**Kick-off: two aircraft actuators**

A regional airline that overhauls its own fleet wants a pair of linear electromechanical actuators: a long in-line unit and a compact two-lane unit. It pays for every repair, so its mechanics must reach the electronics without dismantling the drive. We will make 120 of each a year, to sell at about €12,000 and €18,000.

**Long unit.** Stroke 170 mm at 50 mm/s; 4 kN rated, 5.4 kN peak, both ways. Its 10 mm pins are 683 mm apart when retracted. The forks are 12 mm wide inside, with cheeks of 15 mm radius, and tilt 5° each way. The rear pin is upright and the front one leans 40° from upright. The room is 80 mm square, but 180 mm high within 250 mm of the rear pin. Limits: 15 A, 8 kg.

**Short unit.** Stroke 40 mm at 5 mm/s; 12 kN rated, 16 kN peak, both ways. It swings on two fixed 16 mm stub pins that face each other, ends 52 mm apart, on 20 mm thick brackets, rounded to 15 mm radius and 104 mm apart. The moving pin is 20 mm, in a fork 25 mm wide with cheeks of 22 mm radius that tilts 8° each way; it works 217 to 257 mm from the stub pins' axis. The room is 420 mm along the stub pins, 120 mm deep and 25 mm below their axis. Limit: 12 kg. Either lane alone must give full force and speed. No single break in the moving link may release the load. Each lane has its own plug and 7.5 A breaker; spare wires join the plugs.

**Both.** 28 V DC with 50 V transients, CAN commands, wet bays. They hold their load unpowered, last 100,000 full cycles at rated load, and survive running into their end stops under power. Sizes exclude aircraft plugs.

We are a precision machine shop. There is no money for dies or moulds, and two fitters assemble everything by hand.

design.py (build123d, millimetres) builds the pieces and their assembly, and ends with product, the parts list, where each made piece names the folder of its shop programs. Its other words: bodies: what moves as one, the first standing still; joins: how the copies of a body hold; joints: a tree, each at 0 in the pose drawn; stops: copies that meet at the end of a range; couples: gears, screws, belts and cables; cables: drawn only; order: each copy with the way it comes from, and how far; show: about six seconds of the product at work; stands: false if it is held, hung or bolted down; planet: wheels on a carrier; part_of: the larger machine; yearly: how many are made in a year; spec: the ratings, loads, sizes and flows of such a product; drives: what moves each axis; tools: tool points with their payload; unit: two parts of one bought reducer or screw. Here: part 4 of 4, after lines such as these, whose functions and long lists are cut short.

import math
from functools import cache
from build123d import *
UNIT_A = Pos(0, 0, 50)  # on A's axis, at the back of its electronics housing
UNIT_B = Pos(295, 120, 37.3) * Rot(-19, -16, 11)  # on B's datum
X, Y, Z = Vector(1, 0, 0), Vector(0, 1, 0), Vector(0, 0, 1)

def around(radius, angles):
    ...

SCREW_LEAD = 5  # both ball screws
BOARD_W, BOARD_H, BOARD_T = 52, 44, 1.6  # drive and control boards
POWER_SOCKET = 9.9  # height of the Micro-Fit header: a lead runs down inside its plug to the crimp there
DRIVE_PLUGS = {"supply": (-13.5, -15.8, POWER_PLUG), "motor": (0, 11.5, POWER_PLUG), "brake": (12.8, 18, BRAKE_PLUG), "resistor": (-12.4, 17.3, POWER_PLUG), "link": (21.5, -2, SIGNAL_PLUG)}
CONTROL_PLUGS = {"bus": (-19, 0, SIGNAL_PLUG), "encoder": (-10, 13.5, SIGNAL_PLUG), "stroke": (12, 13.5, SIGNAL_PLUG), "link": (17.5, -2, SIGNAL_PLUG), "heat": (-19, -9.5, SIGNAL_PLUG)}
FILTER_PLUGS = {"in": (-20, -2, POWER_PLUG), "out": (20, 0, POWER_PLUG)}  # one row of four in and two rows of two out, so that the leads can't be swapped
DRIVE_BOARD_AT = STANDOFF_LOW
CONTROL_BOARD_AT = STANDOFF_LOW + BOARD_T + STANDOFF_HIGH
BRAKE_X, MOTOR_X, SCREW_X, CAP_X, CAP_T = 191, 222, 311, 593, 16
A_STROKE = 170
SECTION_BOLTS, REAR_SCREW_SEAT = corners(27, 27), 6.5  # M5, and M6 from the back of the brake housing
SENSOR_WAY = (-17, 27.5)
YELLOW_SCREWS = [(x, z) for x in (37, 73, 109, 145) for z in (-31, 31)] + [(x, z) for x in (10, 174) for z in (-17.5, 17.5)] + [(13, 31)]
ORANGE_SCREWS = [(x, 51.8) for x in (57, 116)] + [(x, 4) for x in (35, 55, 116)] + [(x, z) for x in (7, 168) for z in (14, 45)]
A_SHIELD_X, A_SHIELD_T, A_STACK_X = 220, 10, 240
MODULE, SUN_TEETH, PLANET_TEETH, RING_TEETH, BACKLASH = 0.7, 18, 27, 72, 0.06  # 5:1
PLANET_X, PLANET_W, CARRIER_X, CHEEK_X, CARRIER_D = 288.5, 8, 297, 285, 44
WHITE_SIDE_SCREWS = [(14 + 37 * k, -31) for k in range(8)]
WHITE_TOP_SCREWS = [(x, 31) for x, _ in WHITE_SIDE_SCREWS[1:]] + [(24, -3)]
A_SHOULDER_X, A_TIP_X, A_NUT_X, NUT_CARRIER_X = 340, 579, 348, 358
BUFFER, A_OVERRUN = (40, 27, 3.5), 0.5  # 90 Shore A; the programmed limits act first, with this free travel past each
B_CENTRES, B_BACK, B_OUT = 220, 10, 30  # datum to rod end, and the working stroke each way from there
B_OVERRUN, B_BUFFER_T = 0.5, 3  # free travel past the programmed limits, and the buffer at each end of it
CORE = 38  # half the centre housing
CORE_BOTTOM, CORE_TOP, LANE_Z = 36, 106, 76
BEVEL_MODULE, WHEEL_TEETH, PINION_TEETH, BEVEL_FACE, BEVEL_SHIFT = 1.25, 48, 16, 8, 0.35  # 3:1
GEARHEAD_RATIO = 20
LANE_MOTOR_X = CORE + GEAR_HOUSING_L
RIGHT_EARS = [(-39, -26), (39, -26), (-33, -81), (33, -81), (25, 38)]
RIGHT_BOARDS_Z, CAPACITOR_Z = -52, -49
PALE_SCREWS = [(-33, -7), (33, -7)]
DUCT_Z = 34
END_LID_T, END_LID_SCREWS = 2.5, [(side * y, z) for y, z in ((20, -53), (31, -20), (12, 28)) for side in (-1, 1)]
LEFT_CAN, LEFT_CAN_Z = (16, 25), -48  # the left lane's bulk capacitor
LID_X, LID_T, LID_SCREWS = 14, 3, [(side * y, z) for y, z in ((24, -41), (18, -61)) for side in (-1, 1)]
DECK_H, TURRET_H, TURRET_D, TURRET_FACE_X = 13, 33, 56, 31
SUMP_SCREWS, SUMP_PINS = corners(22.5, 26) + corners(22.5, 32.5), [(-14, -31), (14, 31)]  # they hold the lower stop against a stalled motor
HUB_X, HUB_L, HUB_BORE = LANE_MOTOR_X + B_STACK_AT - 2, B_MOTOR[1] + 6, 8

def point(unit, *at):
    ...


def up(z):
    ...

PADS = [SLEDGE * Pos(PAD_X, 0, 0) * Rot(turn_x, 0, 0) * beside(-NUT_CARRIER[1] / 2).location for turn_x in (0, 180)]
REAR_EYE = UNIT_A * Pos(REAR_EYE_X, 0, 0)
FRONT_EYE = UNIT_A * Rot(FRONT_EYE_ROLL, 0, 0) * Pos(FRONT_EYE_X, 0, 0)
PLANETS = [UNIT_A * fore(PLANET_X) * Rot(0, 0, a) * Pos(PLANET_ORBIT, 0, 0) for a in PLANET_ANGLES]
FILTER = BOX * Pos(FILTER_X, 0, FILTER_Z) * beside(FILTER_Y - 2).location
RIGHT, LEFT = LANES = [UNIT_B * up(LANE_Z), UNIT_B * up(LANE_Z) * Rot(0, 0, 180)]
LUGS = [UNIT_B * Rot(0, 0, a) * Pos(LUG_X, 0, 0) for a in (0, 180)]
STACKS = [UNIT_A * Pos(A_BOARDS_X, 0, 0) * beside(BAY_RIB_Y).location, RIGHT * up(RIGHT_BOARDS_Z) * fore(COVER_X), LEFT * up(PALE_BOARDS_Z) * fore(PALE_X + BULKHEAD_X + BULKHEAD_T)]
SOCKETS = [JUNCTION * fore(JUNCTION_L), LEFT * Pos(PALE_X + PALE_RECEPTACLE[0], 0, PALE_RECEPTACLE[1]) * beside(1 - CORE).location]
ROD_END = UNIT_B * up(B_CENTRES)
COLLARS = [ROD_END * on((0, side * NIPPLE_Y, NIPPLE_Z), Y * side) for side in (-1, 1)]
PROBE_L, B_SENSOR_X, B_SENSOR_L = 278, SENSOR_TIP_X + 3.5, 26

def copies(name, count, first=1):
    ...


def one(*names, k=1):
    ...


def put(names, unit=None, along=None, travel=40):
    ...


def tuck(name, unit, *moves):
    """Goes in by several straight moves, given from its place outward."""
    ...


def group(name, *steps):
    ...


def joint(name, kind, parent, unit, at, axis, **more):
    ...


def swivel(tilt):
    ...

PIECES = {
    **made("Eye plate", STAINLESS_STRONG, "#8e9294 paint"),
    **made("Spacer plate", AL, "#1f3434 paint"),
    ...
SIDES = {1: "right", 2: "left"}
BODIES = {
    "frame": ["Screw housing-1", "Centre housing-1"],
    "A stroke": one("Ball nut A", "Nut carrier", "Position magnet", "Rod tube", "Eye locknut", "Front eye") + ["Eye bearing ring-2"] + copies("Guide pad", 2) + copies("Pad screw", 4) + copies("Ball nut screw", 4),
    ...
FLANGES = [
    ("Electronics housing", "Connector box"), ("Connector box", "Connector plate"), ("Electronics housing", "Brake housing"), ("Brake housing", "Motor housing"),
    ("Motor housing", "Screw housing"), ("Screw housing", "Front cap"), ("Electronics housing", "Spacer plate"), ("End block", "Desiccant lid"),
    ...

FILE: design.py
# Every screw and sensor goes in with a locking and sealing compound, which is not listed as a join
# Ball bearings, dowels, the wrapped bushes and the bevel wheel are drawn at nominal size; their grip lies in the k5, m6 and N7 tolerances
# Edges without a drawn chamfer are broken 0.2: on outer pieces in a vibratory trough, with bearing seats plugged and outside threads capped, and on inner ones by hand
JOINS = [
    # These are a film of flange sealant that keeps water out and can be parted; the screws carry the load
    *[[*one(*pair), "glue"] for pair in FLANGES], ["Lane receptacle-2", "End block-1", "glue"],
    ["Rod tube-1", "Nut carrier-1", "glue"],  # high-strength locking compound in the thread
    ["Reference magnet-1", "Output rod-1", "glue"], ["Desiccant pack-1", "Desiccant lid-1", "glue"], ["Resistor sensor-1", "Load resistor-1", "glue"], ["Left capacitor-1", "Left gear housing-1", "glue"],
    *[[f"Gap pad-{k}", housing, "glue"] for k, housing in enumerate(one("Electronics housing", "Right motor housing", "End block"), 1)],
    ["Stop buffer-1", "Finned sump-1", "glue"], ["Stop buffer-2", "Centre housing-1", "glue"],
    ["Eye bearing ring-1", "Eye plate-1", "press"], ["Eye bearing ring-2", "Front eye-1", "press"], ["Rod end bearing ring-1", "Rod end-1", "press"],
    ["Guide bush-1", "Front cap-1", "press"], ["Wiper-1", "Front cap-1", "press"], ["Tip bush-1", "Ball screw A-1", "glue"],
    ["Buffer-1", "Screw housing-1", "glue"], ["Buffer-2", "Front cap-1", "glue"], ["Position magnet-1", "Nut carrier-1", "glue"],
    ["Stator A-1", "Motor housing-1", "glue"], ["Rotor A-1", "Sun shaft-1", "glue"], ["Ring gear-1", "Motor housing-1", "press"],
    ["Rear bearing inner-1", "Sun shaft-1", "press"], ["Front bearing inner-1", "Sun shaft-1", "press"], ["Encoder ring-1", "Sun shaft-1", "glue"],
    ["Rod bush-1", "Top cap-1", "press"], ["Scraper seal-1", "Top cap-1", "press"], ["Bevel wheel-1", "Ball nut B-1", "press"],
    *[[f"Planet pin-{k}", holder, "press"] for k in (1, 2, 3) for holder in one("Planet carrier", "Carrier cheek")],
    *[[f"Needle cup-{k}", f"Planet-{k}", "press"] for k in (1, 2, 3)],
    *[join for k, housing in ((1, "Right motor housing-1"), (2, "Left motor housing-1")) for join in (
        [f"Red insert-{k}", "White cover-1", "glue"], [f"Lug bush-{k}", f"Lug-{k}", "press"], [f"Lug pin-{k}", "Centre housing-1", "press"], [f"Sump pin-{k}", "Centre housing-1", "press"],
        [f"Wheel pin-{k}", "Ball nut B-1", "press"], [f"Slider pin-{k}", "Ball screw B-1", "press"], [f"End block pin-{k}", "Left motor housing-1", "press"],
        [f"Nut bearing inner-{k}", "Ball nut B-1", "press"], [f"Nut bearing outer-{k}", "Centre housing-1", "press"], [f"Pinion bearing inner-{k}", f"Bevel pinion-{k}", "press"], [f"Cover pin-{k}", "Right motor housing-1", "press"],
        [f"Stator B-{k}", housing, "glue"], [f"Rotor B-{k}", f"Rotor hub-{k}", "glue"], [f"Rotor hub-{k}", f"Lane shaft-{k}", "press"], [f"Encoder ring-{k + 1}", f"Lane shaft-{k}", "glue"],
        [f"Lane bearing inner-{2 * k - 1}", f"Lane shaft-{k}", "press"], [f"Lane bearing inner-{2 * k}", f"Lane shaft-{k}", "press"])],
]


def board_stack(k):
    """The drive and control boards of unit A or of one lane of B, on their standoffs."""
    stack, first = STACKS[k - 1], 4 * k - 3
    return [put(names, stack, Z, 90) for names in ([f"Gap pad-{k}"], copies("Low standoff", 4, first), [f"Drive board-{k}"], copies("High standoff", 4, first), [f"Control board-{k}"], copies("Board screw", 4, first))]


def lane_groups(k, motor_housing):
    """A lane's gearhead with its pinion, and its motor with brake and encoder."""
    lane = LANES[k - 1]
    front, rear = (one("Lane bearing inner", "Lane bearing outer", k=n) for n in (2 * k - 1, 2 * k))
    return [
        group(f"pinion {k}", put([f"Bevel pinion-{k}"]), put(one("Pinion bearing inner", "Pinion bearing outer", k=k), lane, X)),
        group(f"gearhead {k}", put(one("Gearhead case", "Gearhead output", "Gearhead input", k=k)), put([f"Large key-{k + 1}"], lane, Z)),
        group(f"rotor {k}", put([f"Lane shaft-{k}"]), put([f"Rotor hub-{k}"], lane, -X, 50), put([f"Rotor B-{k}"], lane, -X, 50), put(front, lane, -X), put(rear, lane, X, 50), put([f"Small key-{2 * k}"], lane, Z)),
        group(f"shield {k}", put([f"Lane shield-{k}"]), put([f"Wave washer B-{k}"], lane, -X)),
        group(f"motor {k}", put([motor_housing]), put(one("Stator B", "Windings B", k=k), lane, X, 50), put([f"@rotor {k}"], lane, X, 70), put([f"@shield {k}"], lane, X, 50),
              put(copies("Shield screw", 4, 4 * k - 3), lane, X), put([f"Small key-{2 * k + 1}"], lane, Z, 5), put(one("Brake B body", "Brake B armature", "Brake B disc", k=k), lane, X),
              put(copies("Brake B screw", 3, 3 * k - 2), lane, X), put(one("Encoder reader", "Encoder ring", k=k + 1), lane, X), put(copies("Encoder screw", 2, 2 * k + 1), lane, X)),
    ]


A, B = UNIT_A, UNIT_B
ORDER = [
    group("screw set", put(one("Ball screw A", "Ball nut A")), put(["Tip bush-1"], A, X), put(["Nut carrier-1"], A, X, 240), put(copies("Ball nut screw", 4), A, -X, 70),
          *[put(names, side, Z) for k, side in enumerate(PADS, 1) for names in ([f"Guide pad-{k}"], copies("Pad screw", 2, 2 * k - 1))],
          put(["Position magnet-1"], A, Z), put(["Rod tube-1"], A, X, 200)),
    *[group(f"planet {k}", put([f"Planet-{k}"]), put(one("Needle cup", "Needles", k=k), A, X)) for k in (1, 2, 3)],
    group("carrier set", put(["Planet carrier-1"]), put(copies("Planet pin", 3), A, -X), *[put([f"@planet {k}"], A, -X) for k in (1, 2, 3)], put(["Carrier cheek-1"], A, -X)),
    group("rotor set", put(["Sun shaft-1"]), put(["Rotor A-1"], A, X, 70), put(one("Front bearing inner", "Front bearing outer"), A, X), put(one("Rear bearing inner", "Rear bearing outer"), A, -X, 60)),
    group("shield set", put(["Brake shield-1"]), put(["Wave washer A-1"], A, X)),

    group("motor set", put(["Motor housing-1"]), put(["Ring gear-1"], A, X), put(["Lock screw-1"], A, Z), put(one("Stator A", "Windings A"), A, -X, 60), put(["@rotor set"], A, -X, 90),
          put(["@shield set"], A, -X, 60), put(["Lock screw-2"], A, -Z), put(["Small key-1"], A, Z), put(one("Brake A body", "Brake A armature", "Brake A disc"), A, -X, 50),
          put(copies("Brake A screw", 3), A, -X, 50), put(one("Encoder reader", "Encoder ring"), A, -X), put(copies("Encoder screw", 2), A, -X)),
    group("cap set", put(["Front cap-1"]), put(["Guide bush-1"], A, -X), put(["Buffer-2"], A, -X), put(["Rod seal-1"], A, X), put(["Wiper-1"], A, X)),
    group("front eye set", put(["Front eye-1"]), put(one("Eye bearing ring", "Eye bearing ball", k=2), FRONT_EYE, Z), put(["Eye locknut-1"], A, -X)),
    group("rear eye set", put(["Eye plate-1"]), put(one("Eye bearing ring", "Eye bearing ball"), A, Z, 50)),
    group("cover set", put(["White cover-1"]), put(copies("Red insert", 2), A, -Z, 80)),
    group("connector set", put(["Connector plate-1"]), put(copies("Key screw", 3), A, Z), put(one("Service receptacle", "Breather") + copies("Main receptacle", 2), A, Z), put(copies("Jam nut", 3), A, -Z)),
    put(["Screw housing-1"]), put(["Buffer-1"], A, Z, 60), put(["@screw set"], A, X, 310),
    *[put(one("Thrust bearing inner", "Thrust bearing outer", k=k), A, -X, 50) for k in (2, 1)],
    put(["Shim ring-1"], A, -X), put(["Preload nut-1"], A, -X), put(["Large key-1"], A, Z, 45), put(["Thrust shim-1"], A, -X), put(["Bearing retainer-1"], A, -X), put(copies("Retainer screw", 4), A, -X),
    put(["@carrier set"], A, -X), put(["Carrier set screw-1"], A, -Y), put(["Stroke probe-1"], A, -X, 290),
    put(["@cap set"], A, X), put(copies("Front cap screw", 4), A, X), put(["@front eye set"], A, X),
    put(["@motor set"], A, -X), *[tuck(f"Front section screw-{k}", A, X * -21, Z * z) for k, (_, z) in enumerate(SECTION_BOLTS, 1)],
    put(["Brake housing-1"], A, -X, 60), put(copies("Rear section screw", 4), A, -X, 60),
    put(["Electronics housing-1"], A, -X), *[tuck(name, A, X * -17, Y * -70) for name in reversed(copies("Bay screw", 4))], put(["Bonding screw-1"], A, Z),
    put(["Spacer plate-1"], A, -X), put(["@rear eye set"], A, -X), put(copies("Eye plate screw", 4), A, -X, 60),
    put(["Load resistor-1"], A, -Y, 70), put(["Resistor sensor-1"], A, -Y, 70), put(copies("Resistor screw", 2), A, -Y, 70), *board_stack(1),
    put(["Connector box-1"], A, Z), put(copies("Box screw", 6), A, Z, 70), *[tuck(name, A, Z * 21, Y * -40) for name in copies("Wire grommet", 2)],
    put(["Filter board-1"], A, -Y, 50), put(copies("Filter board screw", 4), A, -Y, 50),
    put(["@connector set"], A, Z), put(copies("Connector plate screw", 8), A, Z),
    put(one("Orange cover seal", "Yellow cover seal"), A, -Y), put(["White cover seal-1"], A, Z),
    put(["Orange cover-1"], A, -Y), put(copies("Orange cover screw", len(ORANGE_SCREWS)), A, -Y), put(["Yellow cover-1"], A, -Y), put(copies("Yellow cover screw", len(YELLOW_SCREWS)), A, -Y),
    put(["@cover set"], A, Z, 80), put(copies("White side screw", len(WHITE_SIDE_SCREWS)), A, -Y), put(copies("White top screw", len(WHITE_TOP_SCREWS)), A, Z),
    group("rod set", put(["Output rod-1"]), put(["Reference magnet-1"], B, -Z, 50)),
    group("nut set", put(one("Ball nut B", "Ball screw B")), put(copies("Wheel pin", 2), B, Z, 55), put(["Bevel wheel-1"], B, Z, 55),
          put(one("Nut bearing inner", "Nut bearing outer", k=2), B, Z), put(one("Nut bearing inner", "Nut bearing outer"), B, -Z, 55),
          put(["@rod set"], B, Z), put(copies("Slider pin", 2), B, -Z)),
    group("turret set", put(["Top cap-1"]), put(["Rod bush-1"], B, -Z), put(["Scraper seal-1"], B, Z), put(["Stroke sensor-1"], RIGHT, X), put(["Stroke sensor-2"], LEFT, X), put(["Sensor grommet-1"], LEFT, X)),
    group("rod end set", put(["Rod end-1"]), put(one("Rod end bearing ring", "Rod end bearing ball"), B, X),
          *[put([f"{name}-{k}"], collar, Z) for k, collar in enumerate(COLLARS, 1) for name in ("Red collar", "Grease nipple")]),
    *[group(f"lug {k}", put([f"Lug-{k}"]), put([f"Lug bush-{k}"], at, -X)) for k, at in enumerate(LUGS, 1)],
    *lane_groups(1, "Right motor housing-1"), *lane_groups(2, "Left motor housing-1"),
    group("right housing set", put(["Right gear housing-1"]), put(["Bulk capacitor-1"], RIGHT, -X)),
    group("left housing set", put(["Left gear housing-1"]), put(["Left capacitor-1"], LEFT, -X, 50), put(["Capacitor lid-1"], LEFT, -X), put(copies("Lid screw", len(LID_SCREWS)), LEFT, -X)),
    group("end lid set", put(["Desiccant lid-1"]), put(["Desiccant pack-1"], LEFT, -X)),
    group("sump set", put(["Finned sump-1"]), put(["Stop buffer-1"], B, Z, 60)),
    group("unit B", put(["Centre housing-1"]), put(copies("Sump pin", 2) + copies("Lug pin", 2), B, -Z), put(["Stop buffer-2"], B, -Z),
          put(["@nut set"], B, Z, 110), put(["Slider-1"], B, -Z), put(["Tie bolt-1"], B, -Z, 150),
          put(["@sump set"], B, -Z, 50), put(copies("Sump screw", len(SUMP_SCREWS)), B, -Z, 65), put(["Preload shim-1"], B, Z, 90), put(["@turret set"], B, Z, 90), put(copies("Top cap screw", 4), B, Z),
          *[put([f"@lug {k}"], B, -Z, 70) for k in (1, 2)], put(copies("Lug screw", 4), B, -Z, 75),
          *[step for (k, side), lane in zip(SIDES.items(), LANES) for step in (
              put([f"@{side} housing set"], lane, X), put(copies("Lane screw", 4, 4 * k - 3), lane, X, 60), put([f"@pinion {k}"], lane, X, 70), put([f"Pinion shim-{k}"], lane, X, 70),
              put([f"@gearhead {k}"], lane, X, 70), put(copies("Gearhead screw", 3, 3 * k - 2), lane, X))],
          # right lane: the leads hang from the junction block, and are laid into the open duct and through the window as the motor goes on
          put(["Sensor tube-1"], B, X, 30), put(copies("Tube screw", 2), B, X, 20), tuck("Junction block-1", B, X * 6.2, Y * -70), put(copies("Junction screw", 2), B, Z),
          put(["Lane receptacle-1"], B, X), put(copies("Receptacle screw", 4), B, X), put(["@motor 1"], RIGHT, X, 60), put(copies("Right motor screw", 2), RIGHT, X),
          put(copies("Cover pin", 2), RIGHT, X), *board_stack(2), put(["Slotted cover-1"], RIGHT, X, 60), put(copies("Ear screw", len(RIGHT_EARS)), RIGHT, X, 90), put(["Dust cap-1"], B, X, 60),
          # left lane: the leads go through the bulkhead's windows, and each board is plugged before the next covers it
          *[tuck(f"Cap tie screw-{k}", LEFT, X * 13, Z * 30) for k in (1, 2)],
          put(["@motor 2"], LEFT, X), put(copies("Left motor screw", 4), LEFT, X, 80), put(copies("End block pin", 2), LEFT, X), put(["End block-1"], LEFT, X),
          *[tuck(f"End block screw-{k}", LEFT, X * 13, Y * y) for k, (y, _) in enumerate(PALE_SCREWS, 1)],
          put(["Lane receptacle-2"], SOCKETS[1], Z), put(copies("Receptacle screw", 4, 5), SOCKETS[1], Z), put(["Dust cap-2"], SOCKETS[1], Z),
          *board_stack(3), put(["@end lid set"], LEFT, X), put(copies("End lid screw", len(END_LID_SCREWS)), LEFT, X),
          put(["Lobe cover-1"], B, Z), put(copies("Lobe screw", 2), B, Z), put(one("Side cover", "Bonding tag", "Front plate"), B, -Y),
          put(copies("Side cover screw", 5) + copies("Earth screw", 2) + copies("Front plate screw", 4), B, -Y), put(["Data plate-1"], B, -Y), put(copies("Data plate screw", 2), B, -Y),
          put(["Rod end locknut-1"], B, Z), put(["@rod end set"], B, Z)),
    put(["@unit B"], A, Y, 100),
]

POWER, PHASES, SIGNAL = ("red", "black"), ("yellow", "green", "blue"), ("white",)


def loom(d, colours, *corners):
    """Wires laid side by side along a line of corners, each of which is rounded to more than three diameters."""
    lay = 0.51 * d / math.sin(math.pi / len(colours)) if len(colours) > 1 else 0
    legs = [(b - a).normalized() for a, b in zip(corners, corners[1:])]
    side = Plane(corners[0], z_dir=legs[0]).x_dir
    stations = [(corners[0], legs[0], side)]
    for before, corner, after in zip(legs, corners[1:], legs[1:]):
        reach = (3.1 * d + lay) * math.tan(math.radians(before.get_angle(after)) / 2)
        stations.append((corner - before * reach, before, side))
        side = side.rotate(Axis((0, 0, 0), before.cross(after)), before.get_angle(after))
        stations.append((corner + after * reach, after, side))
    stations.append((corners[-1], legs[-1], side))
    return [{"d": d, "finish": f"{colour} plastic", "through": [["frame", [round(v, 2) for v in at + side * u + along.cross(side) * w], [round(v, 4) for v in along]] for at, along, side in stations]}
            for colour, (u, w) in zip(colours, around(lay, range(0, 360, 360 // len(colours))))]


def via(unit, *corners):
    return [(unit * Pos(*corner)).position for corner in corners]


def plug(board, place, rise, aside=0):
    """The last two corners of a lead that comes down into a plug from rise above it."""
    u, v, height = place
    return via(board, (u + aside, v, BOARD_T + height + rise), (u + aside, v, BOARD_T + min(height, POWER_SOCKET)))


def drive(k, name, rise=5.3, aside=0):
    return plug(STACKS[k] * up(DRIVE_BOARD_AT), DRIVE_PLUGS[name], rise, aside)


def control(k, name, rise=5.2, aside=0):
    return plug(STACKS[k] * up(CONTROL_BOARD_AT), CONTROL_PLUGS[name], rise, aside)


def duct(x, radius):
    """Round the right motor, from under the junction block to the window."""
    return via(RIGHT, *[(x, y, z) for y, z in around(radius, (84, 62, 42, 21, 0, -21, -42, -62))])


# Supply: 28 V d.c. from the aircraft, on the receptacles. Unit A takes 11 A, 15 A at peak, through the filter board's fuse; each lane of unit B takes 4.5 A, 6 A at peak.
# Everything on that rail stands the 50 V transients of MIL-STD-704F; each drive board clamps it from 60 V. Unit A's supply and phases run on two wires and contacts each.
# Each lane of unit B takes its supply on two contacts of its receptacle and two wires a pole; the two share one crimp of the board's plug.
# Each control board makes 5 V, 1 A, for encoder, Hall and stroke sensors, and 3.3 V, 250 mA, for its controller and CAN bus.
# Each drive board has the three half bridges of its motor, 15 A, the switch of its brake coils, 0.5 A, and that of unit A's load resistor, 6 A.
# While the sensor on that resistor reads hot, the controller halves the rod's speed both ways; it never stops the rod for it.
# The enable line comes with the bus and feeds the gate drivers' 12 V: the aircraft's stop switch opens it, the bridges float and the brake falls in.
# The brake has an output of its own, live only with supply, enable line and controller all present: to park, the motor holds until the brake has closed.
# Each lane of unit B has its own 7.5 A breaker in the aircraft. Its brake output feeds one coil of its own brake and, through both receptacles and the aircraft's harness, one of the other's.
# So the working lane frees both brakes, the standby lane leaves its output off, and both fall in if the working lane resets or loses its supply.
# Each lane of unit B reads the rod's place on its own absolute sensor. It feeds an aiding load's 50 W back to the supply; above 50 V it shorts the windings and drops the brakes.
# The leads are laced and tied to the standoffs, and end in keyed plugs on the boards' headers; ties and plugs are not drawn
CABLES = [
    # unit A: supply, motor, Hall sensors, brake, encoder, stroke probe, load resistor and its sensor, bus and service port
    *loom(1.3, POWER * 2, *via(A, (92, 0, 85), (92, 0, 77), (92, -12.6, 66)), *plug(FILTER, FILTER_PLUGS["in"], 5.4)),
    *loom(1.3, POWER * 2, *plug(FILTER, FILTER_PLUGS["out"], 5.4)[::-1], *via(A, (126, -12.6, 52), (78, -3, 52), (78, -1, 22), (88, -5.6, -8), (104, -5.6, -8)), *drive(0, "supply")),
    *loom(1.3, PHASES * 2, *via(A, (237, 12.5, 21), (229, 16.4, 26.7), (186, 16.4, 26.7), (165, 12, 20), (150, -3, 23.5), (134, -5.7, 23.5)), *drive(0, "motor", 5.5)),
    *loom(1.6, SIGNAL, *via(A, (235, 9.8, 22.5), (230, 13.9, 28.9), (186, 13.9, 28.9), (164, 9, 21), (158, -6, 16), (156, -22.5, 10), (128, -22.5, 10)), *control(0, "encoder", 6, 2)),
    *loom(1.1, POWER, *via(A, (191, 2, 15), (166, 2, 14), (152, 4, 12), (144, 4, 12)), *drive(0, "brake")),
    *loom(1.6, SIGNAL, *via(A, (183, -6.5, 6.5), (164, -6.5, 6.5), (156, -26, 6)), *control(0, "encoder", 9, -2)),
    *loom(1.6, SIGNAL, *via(A, (SCREW_X + 0.5, *SENSOR_WAY), (186, *SENSOR_WAY), (166, -14, 23), (156, -20, 21)), *control(0, "stroke", 8)),
    *loom(1.6, POWER[:1], *via(A, (82, 16, 0), (91, 16, 0), (91, -5.5, 6)), *drive(0, "resistor", 5.3, -1)),
    *loom(1.6, POWER[1:], *via(A, (32, 16, 0), (22, 16, 0), (22, -5.5, 2), (104, -5.5, 3)), *drive(0, "resistor", 5.3, 1)),
    *loom(1.6, SIGNAL, *via(A, (75, 21.2, -12.2), (92, 21.2, -12.2), (92, -22.1, -12.2)), *control(0, "heat")),
    *loom(2.4, SIGNAL, *via(A, (148, -1, 85), (148, -1, 77), (126, -2, 70), (122, -2, 50), (122, -2, 20), (121, -28, 20)), *control(0, "bus", 12)),
    *loom(1.6, SIGNAL, *via(A, (24, 0, 85), (24, 0, 62), (73, 0, 54), (73, -2, 22), (86, -23, 2)), *control(0, "bus", 6, -2)),
    # unit B, right lane: supply, capacitor, bus, stroke sensor, motor, Hall sensors, own brake coil, the other brake's coil, second coil, encoder
    *loom(1.1, POWER * 2, *via(RIGHT, (98, 3, 49), (89, 3, 49)), *duct(89, 30.8), *via(RIGHT, (89, 8, -31), (89, 2, -42), (98, -4, -33.6), (134.6, -4, -33.4), (134.6, -12, -48)), *drive(1, "supply", 5.5, -1)),
    *loom(1.3, POWER, *via(RIGHT, (LANE_MOTOR_X, -3, CAPACITOR_Z), (90, -3, CAPACITOR_Z), (92, -3, -41.5), (98, -0.7, -41), (103, -0.7, -33.6), (131, -0.7, -33.4), (134.6, -7, -46), (134.6, -8, -58)), *drive(1, "supply", 5.3, 2)),
    *loom(1.6, SIGNAL, *via(RIGHT, (98, 2, 52), (85.5, 2.5, 52)), *duct(85.5, 30), *via(RIGHT, (85.5, 7, -31), (88, 4, -43), (102, 2.2, -33.6), (153, 2.2, -33.6)), *control(1, "bus", 7)),
    *loom(1.6, SIGNAL, *via(RIGHT, (B_SENSOR_X + B_SENSOR_L, 0, 49), (72, 0, 49), (85.5, 4, 47)), *duct(85.5, 32), *via(RIGHT, (86, 9, -32), (90, 8, -43), (102, 4.4, -33.6), (142, 4.4, -33), (151.5, 4, -28)), *control(1, "stroke", 5.5)),
    *loom(1.3, PHASES, *via(RIGHT, (108.5, 1, -22), (108.5, 1, -29.8), (134.5, 0.5, -29.8)), *drive(1, "motor")),
    *loom(1.6, SIGNAL, *via(RIGHT, (108.2, -3, -21.8), (108.2, -3, -29), (151.2, -3, -29)), *control(1, "encoder", 5.3, -2)),
    *loom(1.1, POWER, *via(RIGHT, (143, 9, -15), (149, 9, -15), (149, 14, -25), (125, 12, -25)), *drive(1, "brake", 5.3, -2)),
    *loom(1.1, POWER, *via(RIGHT, (98, 0, 45.5), (92, 0, 45.5)), *duct(92, 30.3), *via(RIGHT, (92, 7, -30), (92, 6.5, -38), (105, 6.8, -34), (107.3, 6.8, -28.6), (127.2, 6.8, -28.6)), *drive(1, "brake", 7.6, 2)),
    *loom(1.1, POWER, *via(RIGHT, (98, 5.5, 46), (92, 5.5, 46)), *duct(92, 32.4), *via(RIGHT, (92, 9.5, -30.8), (92, 9, -39.5), (105, 9.5, -34), (107.3, 9.5, -28.5), (149, 9, -28.5), (149, 5, -17), (143, 5, -17))),
    *loom(1.6, SIGNAL, *via(RIGHT, (148, -4, -10), (152, -8, -22)), *control(1, "encoder", 8, 2)),
    # unit B, left lane, in the same order
    *loom(1.1, POWER * 2, *via(LEFT, (188.6, -31, -24), (188.6, -22, -24)), *drive(2, "supply", 5.5, -1)),
    *loom(1.3, POWER, *via(LEFT, (CORE + LID_X + LID_T + 1 + LEFT_CAN[1], 0, LEFT_CAN_Z), (114, 0, LEFT_CAN_Z), (122, 0, -42), (148, -7, -41), (188.5, -8, -41)), *drive(2, "supply", 5.3, 2)),
    *loom(1.6, SIGNAL, *via(LEFT, (184, -31, -18.5), (184, -21, -18.5), (186, -16, 11), (205, -15, 11)), *control(2, "bus")),
    *loom(1.6, SIGNAL, *via(LEFT, (B_SENSOR_X + B_SENSOR_L, 0, 49), (62, 0, 49), (74, 0, DUCT_Z), (134, 0, DUCT_Z), (146, 2, 28), (151, 3, 17), (205, 6, 16)), *control(2, "stroke")),
    *loom(1.3, PHASES, *via(LEFT, (108.5, -1, -22), (108.5, -1, -31), (130, -1, -34), (148, 1, -41), (188.5, 1, -41)), *drive(2, "motor")),
    *loom(1.6, SIGNAL, *via(LEFT, (108.2, 3, -21.8), (108.2, 3, -29.5), (130, 5, -32), (148, 6, -40), (205, 6, -40)), *control(2, "encoder", 5.2, 2)),
    *loom(1.1, POWER, *via(LEFT, (143, 10, 15), (179, 11, 15)), *drive(2, "brake", 5.3, 2)),
    *loom(1.1, POWER, *via(LEFT, (179, -31, -21), (179, -20, -21), (181, -8, -10), (181, 9, -9)), *drive(2, "brake", 7.4, -2)),
    *loom(1.1, POWER, *via(LEFT, (143, -11, 15), (181, -11, 15), (183, -19, -6), (183, -19, -25), (183, -31, -25))),
    *loom(1.6, SIGNAL, *via(LEFT, (148, -4, 10), (148, -4, 17), (205, -4, 16)), *control(2, "encoder", 5.2, -2)),
    # the ribbon from each drive board round the edge of its control board
    *[ribbon for k, stack in enumerate(STACKS) for ribbon in loom(0.8, ("grey",), *drive(k, "link", 4)[::-1], *via(stack, (26.8, -2, 24), (26.8, -2, 37.2), (24, -2, 40.5), (24, -2, 45)), *control(k, "link", 3.1))],
    # each dust cap's lanyard, from its button to a screw of the receptacle
    *[cord for socket, side in zip(SOCKETS, (1, -1)) for cord in loom(1.2, ("black",), *via(socket, (0, 2.5, 22.25), (0, 17, 22.25), (side * 6, 22, 14), (side * 10.3, 19, 4), (side * 10.3, 12.5, 4)))],
]

TURNS_PER_MM = 360 / SCREW_LEAD
product = {
    "name": "Aircraft electromechanical actuators, in-line (A) and two-lane (B)",
    "yearly": 120,
    "pieces": PIECES,
    "bodies": BODIES,
    "joins": JOINS,
    "joints": [
        joint("A stroke", "slide", "frame", A, (CAP_X, 0, 0), X, range=[-A_OVERRUN, A_STROKE + A_OVERRUN]),
        joint("A screw", "hinge", "frame", A, (A_SHOULDER_X, 0, 0), X),
        joint("A rotor", "hinge", "frame", A, (A_STACK_X, 0, 0), X),
        *[joint(f"A planet {k}", "hinge", "A screw", at, (0, 0, PLANET_W / 2), Z) for k, at in enumerate(PLANETS, 1)],
        joint("A rear eye", "ball", "frame", REAR_EYE, (0, 0, 0), Z, **swivel(5)),
        joint("A front eye", "ball", "A stroke", FRONT_EYE, (0, 0, 0), Z, **swivel(5)),
        joint("B stroke", "slide", "frame", B, (0, 0, CORE_TOP + TURRET_H), Z, range=[-B_BACK - B_OVERRUN, B_OUT + B_OVERRUN]),
        joint("B nut", "hinge", "frame", B, (0, 0, LANE_Z), Z),
        *[joint(f"B {side} {name}", "hinge", "frame", lane, (x, 0, 0), X) for side, lane in zip(SIDES.values(), LANES) for name, x in (("pinion", CORE), ("rotor", HUB_X))],
        joint("B rod end", "ball", "B stroke", ROD_END, (0, 0, 0), X, **swivel(8)),
    ],
    "stops": [
        {"joint": "A stroke", "at": -A_OVERRUN, "between": ["Ball nut A-1", "Buffer-1"]},
        {"joint": "A stroke", "at": A_STROKE + A_OVERRUN, "between": ["Nut carrier-1", "Buffer-2"]},
        {"joint": "B stroke", "at": -B_BACK - B_OVERRUN, "between": ["Slider-1", "Stop buffer-1"]},
        {"joint": "B stroke", "at": B_OUT + B_OVERRUN, "between": ["Slider-1", "Stop buffer-2"]},
    ],
    "couples": [
        {"follows": "A screw", "drive": "A stroke", "ratio": -TURNS_PER_MM, "between": ["Ball screw A-1", "Ball nut A-1"], "unit": True},
        *[{"follows": f"A planet {k}", "drive": "A screw", "ratio": -RING_TEETH / PLANET_TEETH, "between": [f"Planet-{k}", "Ring gear-1"], "planet": True} for k in (1, 2, 3)],
        {"follows": "A rotor", "drive": "A screw", "ratio": 1 + RING_TEETH / SUN_TEETH, "between": ["Sun shaft-1", "Planet-1"], "planet": True},
        {"follows": "B nut", "drive": "B stroke", "ratio": -TURNS_PER_MM, "between": ["Ball nut B-1", "Ball screw B-1"], "unit": True},
        *[couple for k, side in SIDES.items() for couple in (
            {"follows": f"B {side} pinion", "drive": "B nut", "ratio": WHEEL_TEETH / PINION_TEETH, "between": [f"Bevel pinion-{k}", "Bevel wheel-1"]},
            {"follows": f"B {side} rotor", "drive": f"B {side} pinion", "ratio": GEARHEAD_RATIO, "between": one("Gearhead input", "Gearhead output", k=k), "unit": True})],
    ],
    # A: 0.84 N m x 5 x 0.97 on a 5 mm lead at 90 %, less 0.15 kN of drag, gives 4.45 kN; the peak takes 1.0 N m; 3000 rpm gives 50 mm/s.
    # B: either motor's 0.25 N m x 60 x 0.85 gives 14 kN; 3600 rpm gives 5 mm/s. The other lane stands by, and its motor turns idle.
    # Run into a buffer at full speed with the power on, B's rotors add 1.5 J to the stall force: 24 kN at 35 kN/mm. Tie bolt, sump screws and cap screws yield at 30, 44 and 62 kN.
    # The rated loads drive back with 0.56 N m on A's brake of 2 N m, and with 0.13 N m on either of B's brakes of 0.5 N m.
    "drives": [
        {"joint": "A stroke", "by": ["Stator A-1", "Rotor A-1"], "rated": 4000, "peak": 5400, "speed": 50, "brake": True},
        {"joint": "B stroke", "by": ["Stator B-1", "Rotor B-1"], "rated": 12000, "peak": 16000, "speed": 5, "brake": True},
    ],
    "tools": [
        {"on": "Front eye-1", "at": point(FRONT_EYE, 0, 0, 0), "payload_kg": 400},
        {"on": "Rod end-1", "at": point(ROD_END, 0, 0, 0), "payload_kg": 1200},
    ],
    "cables": CABLES,
    "order": ORDER,
    "show": [
        {"move": {"A stroke": A_STROKE, "B stroke": B_OUT}, "seconds": 3.4},
        {"move": {"A stroke": 60, "B stroke": -B_BACK}, "seconds": 2.4},
        {"move": {"A stroke": 0, "B stroke": 0}, "seconds": 1.2},
    ],
    "stands": False,
    "part_of": "aircraft flight controls",
    "spec": {
        "grams": 17700,
        "volts": 28,
        "watts": 420,
        "loads": [{"joint": "A stroke", "newtons": 4000}, {"joint": "B stroke", "newtons": 12000}],
    },
}
